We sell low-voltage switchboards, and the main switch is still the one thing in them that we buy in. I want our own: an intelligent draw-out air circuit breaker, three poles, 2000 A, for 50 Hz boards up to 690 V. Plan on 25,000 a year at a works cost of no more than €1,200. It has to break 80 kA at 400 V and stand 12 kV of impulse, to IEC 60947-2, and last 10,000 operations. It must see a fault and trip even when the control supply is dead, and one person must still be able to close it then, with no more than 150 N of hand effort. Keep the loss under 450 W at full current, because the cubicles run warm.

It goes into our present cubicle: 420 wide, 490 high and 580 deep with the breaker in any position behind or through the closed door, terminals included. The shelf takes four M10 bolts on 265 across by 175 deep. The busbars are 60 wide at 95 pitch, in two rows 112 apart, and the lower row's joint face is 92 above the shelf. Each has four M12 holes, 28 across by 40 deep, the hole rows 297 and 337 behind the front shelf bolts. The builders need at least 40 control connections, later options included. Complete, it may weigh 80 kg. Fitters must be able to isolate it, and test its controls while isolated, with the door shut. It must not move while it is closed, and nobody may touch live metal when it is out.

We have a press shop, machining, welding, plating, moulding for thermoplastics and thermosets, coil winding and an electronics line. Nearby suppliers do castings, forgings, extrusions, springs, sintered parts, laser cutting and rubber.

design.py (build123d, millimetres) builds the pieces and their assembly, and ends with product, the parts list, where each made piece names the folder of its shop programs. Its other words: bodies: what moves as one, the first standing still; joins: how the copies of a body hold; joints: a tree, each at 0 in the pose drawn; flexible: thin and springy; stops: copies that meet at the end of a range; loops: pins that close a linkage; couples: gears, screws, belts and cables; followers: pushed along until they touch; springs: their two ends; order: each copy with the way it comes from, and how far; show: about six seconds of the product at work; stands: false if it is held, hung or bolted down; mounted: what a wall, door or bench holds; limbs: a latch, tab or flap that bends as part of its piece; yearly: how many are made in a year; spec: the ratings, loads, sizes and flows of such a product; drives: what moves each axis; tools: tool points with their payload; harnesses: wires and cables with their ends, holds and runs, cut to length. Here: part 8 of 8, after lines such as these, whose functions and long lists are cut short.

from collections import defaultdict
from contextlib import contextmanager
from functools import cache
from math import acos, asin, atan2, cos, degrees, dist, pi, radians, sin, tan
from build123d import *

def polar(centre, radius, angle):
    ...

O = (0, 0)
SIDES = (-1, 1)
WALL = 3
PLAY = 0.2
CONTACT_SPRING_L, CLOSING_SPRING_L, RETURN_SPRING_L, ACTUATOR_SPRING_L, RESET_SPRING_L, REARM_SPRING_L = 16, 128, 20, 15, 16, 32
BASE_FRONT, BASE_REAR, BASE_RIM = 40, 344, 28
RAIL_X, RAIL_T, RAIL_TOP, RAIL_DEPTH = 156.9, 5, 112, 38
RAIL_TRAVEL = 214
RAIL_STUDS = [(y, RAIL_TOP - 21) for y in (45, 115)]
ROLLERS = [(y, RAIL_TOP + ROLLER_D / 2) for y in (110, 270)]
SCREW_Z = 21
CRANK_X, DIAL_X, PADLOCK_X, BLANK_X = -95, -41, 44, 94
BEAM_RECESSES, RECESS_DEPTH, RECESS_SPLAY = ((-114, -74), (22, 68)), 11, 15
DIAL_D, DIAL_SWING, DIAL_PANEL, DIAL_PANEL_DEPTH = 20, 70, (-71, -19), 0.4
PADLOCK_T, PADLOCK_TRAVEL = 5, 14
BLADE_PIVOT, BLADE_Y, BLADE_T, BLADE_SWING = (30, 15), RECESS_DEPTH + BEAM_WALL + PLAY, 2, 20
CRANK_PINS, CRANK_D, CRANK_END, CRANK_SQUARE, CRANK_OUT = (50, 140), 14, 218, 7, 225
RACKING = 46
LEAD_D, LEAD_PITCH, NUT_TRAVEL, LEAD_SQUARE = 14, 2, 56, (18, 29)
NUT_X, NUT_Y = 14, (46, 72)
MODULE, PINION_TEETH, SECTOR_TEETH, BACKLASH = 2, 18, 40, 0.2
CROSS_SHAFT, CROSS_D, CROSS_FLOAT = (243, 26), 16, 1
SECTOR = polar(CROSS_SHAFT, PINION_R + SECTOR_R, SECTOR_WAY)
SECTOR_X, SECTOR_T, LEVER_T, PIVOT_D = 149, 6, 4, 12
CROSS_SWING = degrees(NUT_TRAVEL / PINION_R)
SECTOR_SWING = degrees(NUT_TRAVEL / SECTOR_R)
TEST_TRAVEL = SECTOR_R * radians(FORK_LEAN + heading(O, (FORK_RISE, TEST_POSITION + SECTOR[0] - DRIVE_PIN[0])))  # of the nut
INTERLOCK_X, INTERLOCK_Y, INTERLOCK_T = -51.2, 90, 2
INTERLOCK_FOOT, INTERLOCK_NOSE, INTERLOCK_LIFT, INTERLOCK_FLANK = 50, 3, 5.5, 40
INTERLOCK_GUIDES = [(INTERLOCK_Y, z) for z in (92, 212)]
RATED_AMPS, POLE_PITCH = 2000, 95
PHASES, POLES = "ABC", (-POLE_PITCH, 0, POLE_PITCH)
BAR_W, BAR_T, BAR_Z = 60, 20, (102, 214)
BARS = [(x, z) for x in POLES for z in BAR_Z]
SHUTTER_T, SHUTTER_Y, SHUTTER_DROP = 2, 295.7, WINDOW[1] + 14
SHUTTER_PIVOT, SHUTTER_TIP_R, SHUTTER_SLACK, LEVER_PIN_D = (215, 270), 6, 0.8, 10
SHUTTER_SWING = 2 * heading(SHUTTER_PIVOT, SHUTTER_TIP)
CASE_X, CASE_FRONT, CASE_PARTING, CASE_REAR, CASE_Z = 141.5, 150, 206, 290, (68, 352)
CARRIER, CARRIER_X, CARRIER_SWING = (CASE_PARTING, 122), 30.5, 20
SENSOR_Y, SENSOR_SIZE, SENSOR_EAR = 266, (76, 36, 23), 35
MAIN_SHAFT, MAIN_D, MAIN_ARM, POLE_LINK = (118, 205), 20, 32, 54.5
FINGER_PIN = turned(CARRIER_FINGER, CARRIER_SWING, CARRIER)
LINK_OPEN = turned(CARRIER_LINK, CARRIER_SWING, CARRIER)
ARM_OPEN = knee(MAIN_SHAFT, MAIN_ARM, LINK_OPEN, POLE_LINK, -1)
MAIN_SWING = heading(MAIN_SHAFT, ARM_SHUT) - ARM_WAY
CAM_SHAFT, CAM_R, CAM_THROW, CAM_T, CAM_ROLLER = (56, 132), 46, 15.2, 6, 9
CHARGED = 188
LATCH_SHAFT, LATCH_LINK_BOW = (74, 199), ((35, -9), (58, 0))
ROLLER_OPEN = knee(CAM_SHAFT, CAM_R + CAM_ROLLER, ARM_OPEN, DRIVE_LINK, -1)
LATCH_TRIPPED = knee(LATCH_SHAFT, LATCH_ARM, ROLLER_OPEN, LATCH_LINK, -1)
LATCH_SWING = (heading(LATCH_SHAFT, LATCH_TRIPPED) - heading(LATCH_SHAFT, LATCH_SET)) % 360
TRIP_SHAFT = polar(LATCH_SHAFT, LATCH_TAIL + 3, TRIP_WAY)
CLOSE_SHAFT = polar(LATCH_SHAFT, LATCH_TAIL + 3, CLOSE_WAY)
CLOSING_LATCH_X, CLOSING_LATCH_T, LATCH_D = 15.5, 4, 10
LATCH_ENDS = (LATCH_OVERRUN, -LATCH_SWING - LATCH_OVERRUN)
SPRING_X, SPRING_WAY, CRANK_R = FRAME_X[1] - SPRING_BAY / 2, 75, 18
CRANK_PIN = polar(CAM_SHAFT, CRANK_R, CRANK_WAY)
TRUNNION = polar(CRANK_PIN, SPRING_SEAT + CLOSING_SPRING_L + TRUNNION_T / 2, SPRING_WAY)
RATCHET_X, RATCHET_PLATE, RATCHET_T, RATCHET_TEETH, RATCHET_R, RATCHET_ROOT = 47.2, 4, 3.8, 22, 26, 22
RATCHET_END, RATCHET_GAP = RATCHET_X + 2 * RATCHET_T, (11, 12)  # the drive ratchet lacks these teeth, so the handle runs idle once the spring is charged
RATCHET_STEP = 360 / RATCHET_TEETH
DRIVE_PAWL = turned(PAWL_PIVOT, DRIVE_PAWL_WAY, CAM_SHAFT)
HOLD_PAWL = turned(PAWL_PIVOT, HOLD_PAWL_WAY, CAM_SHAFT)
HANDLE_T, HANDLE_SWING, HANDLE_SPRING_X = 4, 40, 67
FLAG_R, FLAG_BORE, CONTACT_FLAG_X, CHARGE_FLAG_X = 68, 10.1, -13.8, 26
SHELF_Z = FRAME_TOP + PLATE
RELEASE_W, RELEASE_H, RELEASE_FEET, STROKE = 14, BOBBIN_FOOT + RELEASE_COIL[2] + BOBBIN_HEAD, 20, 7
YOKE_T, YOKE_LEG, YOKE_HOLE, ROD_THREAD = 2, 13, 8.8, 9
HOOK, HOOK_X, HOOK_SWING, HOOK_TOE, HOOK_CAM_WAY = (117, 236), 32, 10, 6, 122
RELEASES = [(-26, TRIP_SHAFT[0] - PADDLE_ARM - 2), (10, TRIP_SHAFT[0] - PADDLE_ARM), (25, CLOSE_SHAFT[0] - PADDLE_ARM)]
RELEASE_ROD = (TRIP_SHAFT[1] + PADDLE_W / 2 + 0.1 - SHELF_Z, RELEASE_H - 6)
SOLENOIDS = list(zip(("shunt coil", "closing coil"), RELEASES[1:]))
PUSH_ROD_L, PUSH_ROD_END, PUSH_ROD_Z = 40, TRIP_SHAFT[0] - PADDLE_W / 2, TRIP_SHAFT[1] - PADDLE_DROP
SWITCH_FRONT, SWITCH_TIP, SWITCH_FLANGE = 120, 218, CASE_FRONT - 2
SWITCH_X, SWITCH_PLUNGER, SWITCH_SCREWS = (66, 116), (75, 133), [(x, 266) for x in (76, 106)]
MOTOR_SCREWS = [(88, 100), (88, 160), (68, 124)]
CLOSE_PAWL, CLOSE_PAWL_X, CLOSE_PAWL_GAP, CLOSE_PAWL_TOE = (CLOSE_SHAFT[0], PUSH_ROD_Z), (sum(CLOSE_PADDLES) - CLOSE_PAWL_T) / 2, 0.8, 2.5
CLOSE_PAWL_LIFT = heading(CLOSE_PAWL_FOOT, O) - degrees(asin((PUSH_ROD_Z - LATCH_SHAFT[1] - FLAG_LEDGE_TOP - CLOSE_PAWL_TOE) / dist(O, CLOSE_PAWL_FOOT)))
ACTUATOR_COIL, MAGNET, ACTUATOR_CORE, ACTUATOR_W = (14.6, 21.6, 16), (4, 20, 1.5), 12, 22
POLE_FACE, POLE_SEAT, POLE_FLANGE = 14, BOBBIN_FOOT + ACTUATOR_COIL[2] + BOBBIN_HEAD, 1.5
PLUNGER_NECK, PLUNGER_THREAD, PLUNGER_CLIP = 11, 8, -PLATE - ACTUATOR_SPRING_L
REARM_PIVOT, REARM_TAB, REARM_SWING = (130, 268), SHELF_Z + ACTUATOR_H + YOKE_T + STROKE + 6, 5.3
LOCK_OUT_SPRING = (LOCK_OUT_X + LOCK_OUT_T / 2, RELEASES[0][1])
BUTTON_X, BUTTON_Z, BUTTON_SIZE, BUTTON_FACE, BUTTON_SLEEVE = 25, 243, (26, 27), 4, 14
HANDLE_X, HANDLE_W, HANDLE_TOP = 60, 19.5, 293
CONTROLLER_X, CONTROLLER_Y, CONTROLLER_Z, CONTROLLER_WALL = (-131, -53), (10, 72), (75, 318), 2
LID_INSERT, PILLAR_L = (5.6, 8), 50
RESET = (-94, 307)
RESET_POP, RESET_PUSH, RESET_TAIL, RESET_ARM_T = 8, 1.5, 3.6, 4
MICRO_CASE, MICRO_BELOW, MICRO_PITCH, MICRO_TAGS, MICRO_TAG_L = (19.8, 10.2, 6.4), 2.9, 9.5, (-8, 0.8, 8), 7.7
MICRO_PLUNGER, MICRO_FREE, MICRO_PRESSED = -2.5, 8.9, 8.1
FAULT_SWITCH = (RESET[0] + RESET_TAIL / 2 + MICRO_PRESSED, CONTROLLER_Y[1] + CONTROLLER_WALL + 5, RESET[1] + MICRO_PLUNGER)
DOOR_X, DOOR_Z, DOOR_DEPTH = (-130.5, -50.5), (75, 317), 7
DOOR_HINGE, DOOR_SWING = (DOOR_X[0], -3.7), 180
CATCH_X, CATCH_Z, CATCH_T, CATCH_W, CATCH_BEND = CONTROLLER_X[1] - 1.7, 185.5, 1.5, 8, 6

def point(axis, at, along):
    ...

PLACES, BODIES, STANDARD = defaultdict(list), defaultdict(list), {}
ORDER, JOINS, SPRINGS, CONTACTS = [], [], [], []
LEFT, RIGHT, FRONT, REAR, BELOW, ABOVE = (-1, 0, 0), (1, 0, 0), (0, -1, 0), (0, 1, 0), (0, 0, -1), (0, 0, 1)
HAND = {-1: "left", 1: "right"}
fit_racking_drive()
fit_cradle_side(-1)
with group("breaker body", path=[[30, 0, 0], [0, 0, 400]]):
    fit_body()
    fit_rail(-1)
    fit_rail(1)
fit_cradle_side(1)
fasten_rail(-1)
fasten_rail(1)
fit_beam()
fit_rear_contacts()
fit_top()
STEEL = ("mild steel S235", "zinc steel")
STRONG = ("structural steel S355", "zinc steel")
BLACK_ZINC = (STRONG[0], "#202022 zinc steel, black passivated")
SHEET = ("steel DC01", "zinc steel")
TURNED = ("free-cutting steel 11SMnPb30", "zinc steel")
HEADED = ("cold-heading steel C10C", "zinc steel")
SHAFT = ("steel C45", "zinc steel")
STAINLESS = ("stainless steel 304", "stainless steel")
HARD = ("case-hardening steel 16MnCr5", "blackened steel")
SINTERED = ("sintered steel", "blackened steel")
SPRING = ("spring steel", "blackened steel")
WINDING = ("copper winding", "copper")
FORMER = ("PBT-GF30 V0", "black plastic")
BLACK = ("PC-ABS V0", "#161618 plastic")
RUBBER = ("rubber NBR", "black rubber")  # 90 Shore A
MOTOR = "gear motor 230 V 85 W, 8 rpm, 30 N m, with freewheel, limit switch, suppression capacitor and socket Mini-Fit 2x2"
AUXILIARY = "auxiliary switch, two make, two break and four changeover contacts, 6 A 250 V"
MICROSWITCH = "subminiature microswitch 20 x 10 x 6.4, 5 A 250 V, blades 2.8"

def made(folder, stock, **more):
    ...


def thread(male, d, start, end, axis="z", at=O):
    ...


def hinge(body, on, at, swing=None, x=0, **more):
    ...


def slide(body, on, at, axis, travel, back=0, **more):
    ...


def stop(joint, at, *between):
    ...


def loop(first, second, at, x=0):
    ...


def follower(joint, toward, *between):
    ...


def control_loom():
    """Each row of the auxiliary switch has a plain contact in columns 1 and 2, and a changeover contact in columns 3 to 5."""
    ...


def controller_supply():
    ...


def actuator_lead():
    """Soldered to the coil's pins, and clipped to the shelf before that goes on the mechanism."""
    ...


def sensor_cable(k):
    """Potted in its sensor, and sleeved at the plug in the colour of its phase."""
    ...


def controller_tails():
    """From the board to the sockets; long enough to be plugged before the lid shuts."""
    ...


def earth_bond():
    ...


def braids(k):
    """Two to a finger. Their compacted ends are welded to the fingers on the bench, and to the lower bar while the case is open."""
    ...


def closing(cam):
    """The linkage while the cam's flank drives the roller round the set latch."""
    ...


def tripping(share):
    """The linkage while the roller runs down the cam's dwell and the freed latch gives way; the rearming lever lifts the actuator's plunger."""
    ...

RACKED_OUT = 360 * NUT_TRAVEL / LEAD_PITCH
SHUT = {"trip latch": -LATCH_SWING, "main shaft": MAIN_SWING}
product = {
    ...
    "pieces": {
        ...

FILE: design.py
        "Drive pin": made("drive_pin", HEADED, set=True),
        "Holding lug": made("holding_lug", STRONG),
        "Shutter ramp": made("shutter_ramp", STEEL),
        "Spring stud": made("spring_stud", HEADED, set=True),
        "Buffer stud": made("buffer_stud", TURNED),
        "Buffer": made("buffer", ("rubber PU", RUBBER[1])),  # 90 Shore A
        "Latch buffer stud": made("latch_buffer_stud", HEADED, set=True),
        "Latch buffer": made("latch_buffer", RUBBER),
        "Opening spring": made("opening_spring", SPRING),
        "Main shaft": made("main_shaft", STRONG),
        "Shaft arm": made("shaft_arm", STRONG),
        "Spring arm": made("spring_arm", STRONG),
        "Buffer pad": made("buffer_pad", STEEL),
        "Signal cam": made("signal_cam", STEEL),
        "Rearming cam": made("rearming_cam", STRONG),
        "Link pin": made("link_pin", HARD),
        "Knee pin": made("knee_pin", HARD),
        "Inner frame": made("inner_frame", STRONG),
        "Outer frame left": made("outer_frame_left", STRONG),
        "Outer frame right": made("outer_frame_right", STRONG),
        "Frame spacer": made("frame_spacer", STEEL),
        "Open rod guide": made("open_rod_guide", STEEL),
        "Close rod guide": made("close_rod_guide", STEEL),
        "Tube spacer": made("tube_spacer", STEEL),
        "Cam shaft": made("cam_shaft", HARD),
        "Crank web": made("crank_web", (STRONG[0], HARD[1])),
        "Crank pin": made("crank_pin", HARD),
        "Cam shim": {"bought": "support ring DIN 988 20 x 28 x 2", "material": "steel", "finish": "steel"},
        "Parallel key": {"bought": "parallel key DIN 6885 B 6 x 6 x 32", "material": "steel C45", "finish": "steel"},
        "Closing cam": made("closing_cam", HARD),
        "Cam sleeve": made("cam_sleeve", HARD),
        "Stop disc": made("stop_disc", HARD),
        "Stop pin": made("stop_pin", HARD),
        "Ratchet": made("ratchet", HARD),
        "Drive ratchet": made("drive_ratchet", HARD),
        "Cam roller": made("cam_roller", HARD),
        "Drive link": made("drive_link", HARD),
        "Latch link": made("latch_link", HARD),
        "Trip latch": made("trip_latch", HARD),

        "Closing latch": made("closing_latch", HARD),
        "Latch shaft": made("latch_shaft", (SHAFT[0], HARD[1])),
        "Latch sleeve": made("latch_sleeve", STEEL),
        "Trip latch spring": made("trip_latch_spring", SPRING),
        "Latch spring": made("latch_spring", SPRING),
        "Trip shaft": made("trip_shaft", HARD),
        "Close shaft": made("close_shaft", HARD),
        "Paddle": made("paddle", SINTERED),
        "Close pawl": made("close_pawl", SHEET),
        "Return spring": made("return_spring", SPRING),
        "Spring rod": made("spring_rod", SHAFT),
        "Closing spring": made("closing_spring", SPRING),
        "Trunnion": made("trunnion", SHAFT),
        "Handle lever": made("handle_lever", BLACK_ZINC),
        "Handle hub": made("handle_hub", BLACK_ZINC),
        "Handle grip": made("handle_grip", ("PA6-GF30", "#161616 plastic")),
        "Handle spring": made("handle_spring", SPRING),
        "Handle stop": made("handle_stop", HEADED, set=True),
        "Blocking hook": made("blocking_hook", STEEL),
        "Pawl": made("pawl", HARD),
        "Pawl stud": made("pawl_stud", HEADED, set=True),
        "Pawl spring left": made("pawl_spring_left", SPRING, flexible=True),
        "Pawl spring right": made("pawl_spring_right", SPRING, flexible=True),
        "Contact flag": made("contact_flag", ("PC-ABS V0", "#c8202a plastic")),
        "Charge flag": made("charge_flag", ("PC-ABS V0", "#dfe2e0 plastic")),
        "Release shelf": made("release_shelf", STEEL),
        "Release yoke": made("release_yoke", SHEET),
        "Release bobbin": made("release_bobbin", FORMER),
        "Coil tag": {"bought": "solder pin 1 x 9, tinned brass", "material": "brass", "finish": "tin"},
        "Coil blade": {"bought": "barbed blade terminal 2.8 x 0.8 x 10 for coil formers, tinned brass", "material": "brass", "finish": "tin"},
        "Release winding": made("release_winding", WINDING),
        "Release wrap": made("release_wrap", ("insulation winding", "yellow plastic")),
        "Release core": made("release_core", TURNED),
        "Release plunger": made("release_plunger", TURNED, threads=[thread(False, 3, 2 + RETURN_SPRING_L, RELEASE_ROD[1] + 1.5)]),
        "Release rod": made("release_rod", STAINLESS, threads=[thread(True, 3, RELEASE_ROD[1] - ROD_THREAD, RELEASE_ROD[1])]),
        "Actuator yoke": made("actuator_yoke", SHEET),
        "Actuator bobbin": made("actuator_bobbin", FORMER),
        "Actuator winding": made("actuator_winding", WINDING),
        "Actuator pole": made("actuator_pole", (TURNED[0], "nickel")),
        "Actuator magnet": {"bought": f"ring magnet {MAGNET[1]} x {MAGNET[0]} x {MAGNET[2]}, magnetised along, neodymium N35SH", "material": "magnet NdFeB", "finish": "nickel", "grams": 3.4},
        "Actuator plunger": made("actuator_plunger", (TURNED[0], "nickel"), threads=[thread(False, 3, POLE_FACE, POLE_FACE - PLUNGER_THREAD)]),
        "Actuator spring": made("actuator_spring", SPRING),
        "Lock-out bar": made("lock_out_bar", SHEET),
        "Rearming lever": made("rearming_lever", STRONG),
        "Rearming stud": made("rearming_stud", TURNED),
        "Rearming spring": made("rearming_spring", SPRING),
        "Motor case": {"bought": MOTOR, "finish": "dark grey paint", "grams": 2300, "threads": [{"male": False, "d": 5, "pitch": 0.8, "from": [CASE_X, *at], "to": [CASE_X - 12, *at]} for at in MOTOR_SCREWS]},
        "Motor output": {"bought": MOTOR, "material": "steel", "finish": "steel", "grams": 75},
        "Auxiliary switch": {"bought": AUXILIARY, "finish": "light grey plastic", "grams": 110},
        "Switch plunger": {"bought": AUXILIARY, "finish": "black plastic", "grams": 2},
        "Anti-pump relay": {"bought": "interval relay 230 V 6 A, one pulse of 0.2 s for each command, flange mount, four blades 4.8", "finish": "light grey plastic", "grams": 25},
        "Ring terminal": {"bought": "bare crimp ring terminal M4, for 1.5 to 2.5 mm2", "material": "copper, tinned", "finish": "tin", "grams": 0.7},
        "Loom bracket": made("loom_bracket", SHEET),
        "Fascia": made("fascia", ("PC-ABS V0", "#646b6b plastic")),
        "Finger cup": made("finger_cup", ("PC-ABS V0", "#646b6b plastic")),
        "Rating plate": made("rating_plate", ("aluminium 5052-H32", "aluminium")),
        "Open button": made("push_button", ("PC-ABS V0", "#e0242e plastic")),
        "Close button": made("push_button", ("PC-ABS V0", "#11181a plastic")),
        "Controller door": made("controller_door", ("PC", "clear")),
        "Controller case": made("controller_case", BLACK),
        "Controller lid": made("controller_lid", BLACK),
        "Lid insert": {"bought": "knurled brass press-in insert M4 x 8", "material": "brass", "finish": "brass", "threads": [thread(False, 4, 0, LID_INSERT[1])]},
        "Lid pillar": {"bought": "hexagon spacer M4 x 50, male and female, 7 across flats", "material": "steel", "finish": "zinc steel",
                       "threads": [thread(True, 4, 0, -7), thread(False, 4, PILLAR_L, PILLAR_L - 9)]},
        "Supply socket": {"bought": "snap-in panel socket Mini-Fit 2, crimp pins, 600 V 9 A", "material": "pa6", "finish": "white plastic", "grams": 1.4},
        "Actuator socket": {"bought": "snap-in panel socket Micro-Fit 2, crimp pins, 5 A", "material": "pa6", "finish": "black plastic", "grams": 0.7},
        "Sensor socket": {"bought": "snap-in panel socket Micro-Fit 2x2, gilded crimp pins, 5 A", "material": "pa6", "finish": "black plastic", "grams": 1.1},
        "Controller bracket": made("controller_bracket", SHEET),
        "Controller board": made("controller_board", ("FR4", "green")),
        "Reset button": made("reset_button", ("PC-ABS V0", "#e0343e plastic")),
        "Reset spring": made("reset_spring", SPRING),
        "Fault switch": {"bought": MICROSWITCH, "material": "pbt", "finish": "black plastic", "grams": 1.3},
        "Fault switch plunger": {"bought": MICROSWITCH, "material": "pbt", "finish": "red plastic", "grams": 0.02},
        "Fault switch tags": {"bought": MICROSWITCH, "material": "brass", "finish": "silver", "grams": 0.28},
        "Display": {"bought": "LED display, four digits of 14.2 mm, red, 50.3 x 19 x 8", "finish": "#8c161c plastic", "grams": 8},
        "Key": {"bought": "board key 6 x 6 with a red stem, 14 high, 12 V 50 mA", "finish": "#c23a4a plastic", "grams": 0.5},
        "Lamp": {"bought": "cylindrical LED 3 mm, 9 high, 2 V 10 mA", "finish": "#5a5d5c plastic", "grams": 0.2},
        **STANDARD,
    },
    "bodies": dict(BODIES),
    "joins": JOINS,
    "joints": [
        hinge("lead screw", "cradle", (NUT_Y[0], SCREW_Z), [0, RACKED_OUT], axis=FRONT),
        slide("nut", "cradle", (0, NUT_Y[0], SCREW_Z), REAR, NUT_TRAVEL),
        hinge("dial", "cradle", (BASE_FRONT, SCREW_Z), [0, DIAL_SWING], DIAL_X, axis=FRONT),
        hinge("cross shaft", "cradle", CROSS_SHAFT, [-CROSS_SWING, 0]),
        *[hinge(f"{HAND[side]} sector", "cradle", SECTOR, [0, SECTOR_SWING], side * SECTOR_X) for side in SIDES],
        slide("rails", "cradle", (RAIL_X, *RAIL_STUDS[0]), FRONT, RAIL_TRAVEL, after={"lead screw": RACKED_OUT}),  # two rails with no tie, drawn together by hand
        slide("body", "rails", (RAIL_X, *ROLLERS[0]), FRONT, RACKING, lifts_off=True),  # once the rails are out
        *[hinge(f"{HAND[side]} shutter lever", "cradle", SHUTTER_PIVOT, [-SHUTTER_SWING, 0], side * SECTOR_X) for side in SIDES],
        slide("shutter", "cradle", (0, SHUTTER_Y, BAR_Z[1]), BELOW, SHUTTER_DROP),
        slide("padlock slide", "cradle", (PADLOCK_X, RECESS_DEPTH, SCREW_Z), FRONT, PADLOCK_TRAVEL),
        hinge("locking blade", "cradle", (BLADE_Y, BLADE_PIVOT[1]), [0, BLADE_SWING], BLADE_PIVOT[0], axis=FRONT),
        slide("crank", "cradle", (CRANK_X, RECESS_DEPTH, SCREW_Z), FRONT, CRANK_OUT, comes_out=True),
        hinge("crank arm", "crank", (CRANK_PINS[0], SCREW_Z), [0, 90], CRANK_X, after={"crank": CRANK_OUT}, holds_by="hand"),
        hinge("crank shank", "crank arm", (CRANK_PINS[1], SCREW_Z), [-90, 0], CRANK_X, after={"crank": CRANK_OUT, "crank arm": 90}, holds_by="hand"),
        slide("interlock bar", "body", (INTERLOCK_X, *INTERLOCK_GUIDES[0]), ABOVE, INTERLOCK_LIFT),
        hinge("cam shaft", "body", CAM_SHAFT, after={"closing coil": STROKE}),
        hinge("handle", "body", CAM_SHAFT, [0, HANDLE_SWING], HANDLE_X),
        hinge("drive pawl", "handle", DRIVE_PAWL, [-14, 0], RATCHET_X),
        hinge("holding pawl", "body", HOLD_PAWL, [-14, 0], RATCHET_END),
        hinge("trunnion", "body", TRUNNION, [-8, 8], SPRING_X),
        slide("spring rod", "trunnion", (SPRING_X, *TRUNNION), (0, *polar(O, 1, SPRING_WAY)), 2 * CRANK_R, -PLAY),
        hinge("main shaft", "body", MAIN_SHAFT, [0, MAIN_SWING]),
        hinge("drive link", "main shaft", ARM_OPEN),
        hinge("trip latch", "body", LATCH_SHAFT, sorted(LATCH_ENDS), after={"cam shaft": CHARGED, "main shaft": 0, "open button": STROKE}),
        hinge("latch link", "trip latch", LATCH_TRIPPED),
        hinge("closing latch", "body", LATCH_SHAFT, [0, 10], CLOSING_LATCH_X),
        hinge("trip shaft", "body", TRIP_SHAFT, [0, 32]),
        hinge("close shaft", "body", CLOSE_SHAFT, [0, 32]),
        hinge("close pawl", "close shaft", CLOSE_PAWL, [-32, CLOSE_PAWL_LIFT + 1], CLOSE_PAWL_X),
        hinge("blocking hook", "body", HOOK, [0, HOOK_SWING + 1], HOOK_X),
        hinge("contact flag", "body", LATCH_SHAFT, [-12, 0], CONTACT_FLAG_X),
        hinge("charge flag", "body", LATCH_SHAFT, [0, 12], CHARGE_FLAG_X),
        slide("open button", "body", (-BUTTON_X, BUTTON_FACE, BUTTON_Z), REAR, STROKE, holds_by=[f"Dowel 4x{PUSH_ROD_L}-1", "Paddle-2"]),  # the trip shaft's spring returns it
        slide("close button", "body", (BUTTON_X, BUTTON_FACE, BUTTON_Z), REAR, STROKE),
        slide("lock-out bar", "body", (*LOCK_OUT_SPRING, SHELF_Z), BELOW, STROKE),
        slide("reset button", "body", point("y", RESET, CONTROLLER_Y[0]), FRONT, RESET_POP, -RESET_PUSH, after={**SHUT, "trip actuator": STROKE}, holds_by=["Reset button-1", "Lock-out bar-1"]),
        slide("fault switch", "body", point("y", RESET, FAULT_SWITCH[1] + MICRO_CASE[2] / 2), LEFT, MICRO_FREE - MICRO_PRESSED, -PLAY),
        *[slide(name, "body", (*at, SHELF_Z), BELOW, STROKE) for name, at in SOLENOIDS],
        slide("trip actuator", "body", (*RELEASES[0], SHELF_Z), BELOW, STROKE, after=SHUT),
        hinge("rearming lever", "body", REARM_PIVOT, [0, REARM_SWING], CONTACT_FLAG_X),
        slide("switch plunger", "body", (*SWITCH_PLUNGER, SWITCH_TIP), ABOVE, 7),
        *[hinge(f"pole link {pole}", "main shaft", ARM_OPEN, x=x) for pole, x in zip(PHASES, POLES)],
        *[hinge(f"carrier {pole}", "body", CARRIER, [-CARRIER_SWING, 0], x) for pole, x in zip(PHASES, POLES)],
        *[hinge(finger, carrier, FINGER_PIN, [0, wipe + 1], x) for carrier, finger, x, wipe, _, _ in CONTACTS],
        hinge("door", "body", (DOOR_HINGE[1], DOOR_Z[0]), [0, DOOR_SWING], DOOR_HINGE[0], axis=BELOW, after={"door catch": CATCH_BEND}, holds_by=["Controller door-1", "Fascia-1"]),
    ],
    "limbs": [{"name": "door catch", "of": "Controller door-1", "at": [CATCH_X - CATCH_T / 2, 2 - DOOR_DEPTH, CATCH_Z], "axis": ABOVE, "range": [0, CATCH_BEND],
               "box": [[CATCH_X - 2, 2.1 - DOOR_DEPTH, CATCH_Z - CATCH_W], [CATCH_X + 1, 2 * WALL, CATCH_Z + CATCH_W]]}],
    "stops": [
        stop("nut", 0, "Nut block-1", "Bush 10-1"),
        stop("nut", NUT_TRAVEL, "Nut block-1", "Bush 10-2"),
        stop("rails", 0, "Rail-1", "Rail stud-1"),
        stop("rails", RAIL_TRAVEL, "Rail-1", "Rail stud-2"),
        stop("rails", 0, "Rail-2", "Rail stud-3"),
        stop("rails", RAIL_TRAVEL, "Rail-2", "Rail stud-4"),
        stop("body", 0, "Roller-2", "Rail-1"),
        stop("body", RACKING, "Roller-1", "Rail-1"),
        stop("handle", 0, "Handle lever-1", "Handle stop-1"),
        stop("handle", HANDLE_SWING, "Handle lever-1", "Handle stop-2"),
        *[stop("trip latch", end, "Trip latch-1", f"Latch buffer-{k}") for k, end in enumerate(LATCH_ENDS, 1)],
        stop("main shaft", 0, "Buffer pad-1", "Buffer-1"),
        *[stop(name.lower(), 0, f"{name}-1", "Fascia-1") for name in ("Open button", "Close button")],
    ],
    "loops": [
        loop("spring rod", "cam shaft", CRANK_PIN, SPRING_X),
        loop("latch link", "drive link", ROLLER_OPEN),
        *[loop(f"pole link {pole}", f"carrier {pole}", LINK_OPEN, x) for pole, x in zip(PHASES, POLES)],
    ],
    "couples": [
        {"follows": "nut", "drive": "lead screw", "ratio": LEAD_PITCH / 360, "between": ["Nut block-1", "Lead screw-1"]},
        {"follows": "cross shaft", "drive": "nut", "ratio": -CROSS_SWING / NUT_TRAVEL, "between": ["Pinion-1", "Rack-1"]},
        *[{"follows": f"{HAND[side]} sector", "drive": "cross shaft", "ratio": -PINION_TEETH / SECTOR_TEETH, "between": [f"Racking sector-{k}", f"Pinion-{k + 2}"]} for k, side in enumerate(SIDES, 1)],
    ],
    "followers": [
        follower("body", 0, "Drive pin-1", "Racking sector-1"),  # on the way in the claws take over, by the lugs
        follower("dial", 0, "Indicator rod-1", "Indicator fork-1"),
        *[follower(f"{HAND[side]} shutter lever", -1, f"Lever pin-{k}", f"Shutter ramp-{k}") for k, side in enumerate(SIDES, 1)],
        follower("shutter", 1, "Shutter-1", "Shutter lever-1"),  # both levers lift it
        follower("locking blade", 0, "Locking blade-1", "Padlock slide-1"),
        follower("interlock bar", -1, "Interlock bar-1", "Interlock cam-1"),
        follower("lock-out bar", -1, "Lock-out bar-1", "Actuator plunger-1", "Reset button-1"),
        follower("fault switch", 1, "Fault switch plunger-1", "Reset button-1"),
        follower("trip shaft", -1, "Paddle-2", f"Dowel 4x{PUSH_ROD_L}-1", "Lock-out bar-1", "Interlock bar-1"),  # the shunt coil's rod turns it too, by the other paddle
        follower("close shaft", -1, "Paddle-3", "Release rod-2"),  # while the spring is charged, the close button turns it too, by the pawl
        follower("holding pawl", 1, "Pawl-1", "Ratchet-1"),
        follower("drive pawl", 1, "Pawl-2", "Drive ratchet-1"),
        follower("closing latch", -1, "Closing latch-1", "Stop pin-1"),
        follower("charge flag", 1, "Charge flag-1", "Stop disc-1"),
        follower("close pawl", 1, "Close pawl-1", "Charge flag-1", f"Dowel 4x{PUSH_ROD_L}-2"),
        follower("main shaft", -1, "Cam roller-1", "Closing cam-1"),
        follower("contact flag", 1, "Contact flag-1", "Rearming cam-1"),
        follower("rearming lever", -1, "Rearming lever-1", "Rearming cam-1", "Rearming screw-1"),
        follower("switch plunger", -1, "Switch plunger-1", "Signal cam-2"),
        follower("blocking hook", 1, "Blocking hook-1", "Signal cam-1", "Paddle-4"),
        *[follower(finger, -1, moving, fixed) for _, finger, _, _, moving, fixed in CONTACTS],
    ],
    "springs": SPRINGS,
    "drives": [
        {"joint": "cam shaft", "by": ["Motor case-1", "Motor output-1"], "rated": 30, "peak": 60, "speed": 48, "brake": False},
        # the force is that of the actuator's spring, which the coil only lets go
        {"joint": "trip actuator", "by": ["Actuator winding-1", "Actuator plunger-1"], "rated": 55, "peak": 75, "speed": 2000, "brake": False},
        *[{"joint": name, "by": [f"Release winding-{k}", f"Release plunger-{k}"], "rated": 30, "peak": 60, "speed": 500, "brake": False} for k, (name, _) in enumerate(SOLENOIDS, 1)],
    ],
    # Main circuit, 400 or 690 V, 2000 A: upper terminal, bridge fingers, upper bar, tips, fingers, two braids a finger, lower bar, bridge fingers, lower terminal.
    # Earth: M10 bolt, cradle, a wiping leaf on each of the body's sides, and a wire of 2.5 mm2 from a stud there to the mechanism; its screws earth the motor.
    # Control supplies come from the switchboard, fused there with 6 A at most, by the terminal block and the secondary plug, on wires of 0.75 mm2, or 1 mm2 to the contacts:
    #   1, 2       230 V, 0.1 A    controller board, for the display while little or no current flows
    #   3 to 5     250 V, 5 A      fault switch, a changeover contact that the reset button works; 4 is its root
    #   6 to 9     250 V, 6 A      one make and one break contact of the auxiliary switch
    #   10 to 28                   free for the options: communication, signal relays and undervoltage release
    #   29, 30     230 V, 3 A      shunt coil, cut off by a make contact of the auxiliary switch once the poles are open
    #   31, 32     230 V, 3 A      closing coil, through the anti-pump relay and a break contact: a command that stands gives one pulse only
    #   33 to 35   230 V, 0.4 A    "charged" signal, root of the limit switch, and gear motor
    #   36 to 47   250 V, 6 A      four changeover contacts of the auxiliary switch; 37, 40, 43 and 46 are their roots
    # The board reads the three current sensors, a twisted pair each, and fires the trip actuator with 24 V, 0.8 A.
    # It needs no control supply for that: an iron-cored transformer on each pole feeds it from the main current, by a second pair. The actuator's plunger still lacks force to trip surely.
    "harnesses": [control_loom(), controller_supply(), actuator_lead(), *map(sensor_cable, range(len(POLES))), *controller_tails(), earth_bond(), *map(braids, range(len(POLES)))],
    "order": ORDER,
    "show": [
        # charge: a stroke of the handle, then the motor; the trip latch resets
        {"move": {"handle": HANDLE_SWING, "cam shaft": HANDLE_SWING - 1}, "seconds": 0.5},
        {"move": {"handle": 0, "cam shaft": 2 * RATCHET_STEP}, "seconds": 0.4},
        {"move": {"cam shaft": CHARGED, "open button": STROKE}, "seconds": 0.8, "steady": True},
        {"move": {"trip latch": -LATCH_SWING, "main shaft": 0}, "seconds": 0.2},
        # close
        {"move": {"open button": 0, "close button": STROKE, "closing coil": STROKE}, "seconds": 0.3},
        *[{"move": closing(cam), "seconds": 0.04, "steady": True} for cam in range(198, 352, 8)],
        {"move": {"cam shaft": 360, "closing coil": 0}, "seconds": 0.1},
        # trip, as on a fault
        {"move": {"close button": 0}, "seconds": 0.3},
        {"move": {"trip actuator": STROKE}, "seconds": 0.1},
        {"move": {"reset button": RESET_POP}, "seconds": 0.1},
        *[{"move": tripping(k / 10), "seconds": 0.04, "steady": True} for k in range(1, 11)],
        {"move": {"reset button": 0}, "seconds": 0.3},
        # rack out and draw out
        {"move": {"lead screw": RACKED_OUT}, "seconds": 1, "steady": True},
        {"move": {"rails": RAIL_TRAVEL}, "seconds": 0.7},
        {"move": {"door catch": CATCH_BEND}, "seconds": 0.1},
        {"move": {"door": 110}, "seconds": 0.5},
        # push in, and rack in to the test position
        {"move": {"rails": 0}, "seconds": 0.5},
        {"move": {"lead screw": 360 * TEST_TRAVEL / LEAD_PITCH}, "seconds": 0.3, "steady": True},
    ],
    "stands": False,
    "mounted": ["Base-1"],
    "spec": {
        "size": [375, 474, 438],
        "grams": 72000,
        "volts": 400,
        "amps": RATED_AMPS,
        "hz": 50,
        "ka": 80,
        "bil_kv": 12,
        "watts_lost": 360,
        "cooling": "AN",
        "ip": "IP40",  # from the front, behind the cubicle's door
        "mates": [*[[f"Terminal-{k}", "lug M12"] for k in range(1, len(BARS) + 1)],
                  *[[f"Sensor cup-{k}", "CT window 60", [x, SENSOR_Y + SENSOR_SIZE[2], BAR_Z[0]], REAR] for k, x in enumerate(POLES, 1)]],
        "swap": {"pull": FRONT, "grip": "Rail grip right-1", "release": "lead screw", "live": False, "tools": True},
    },
}
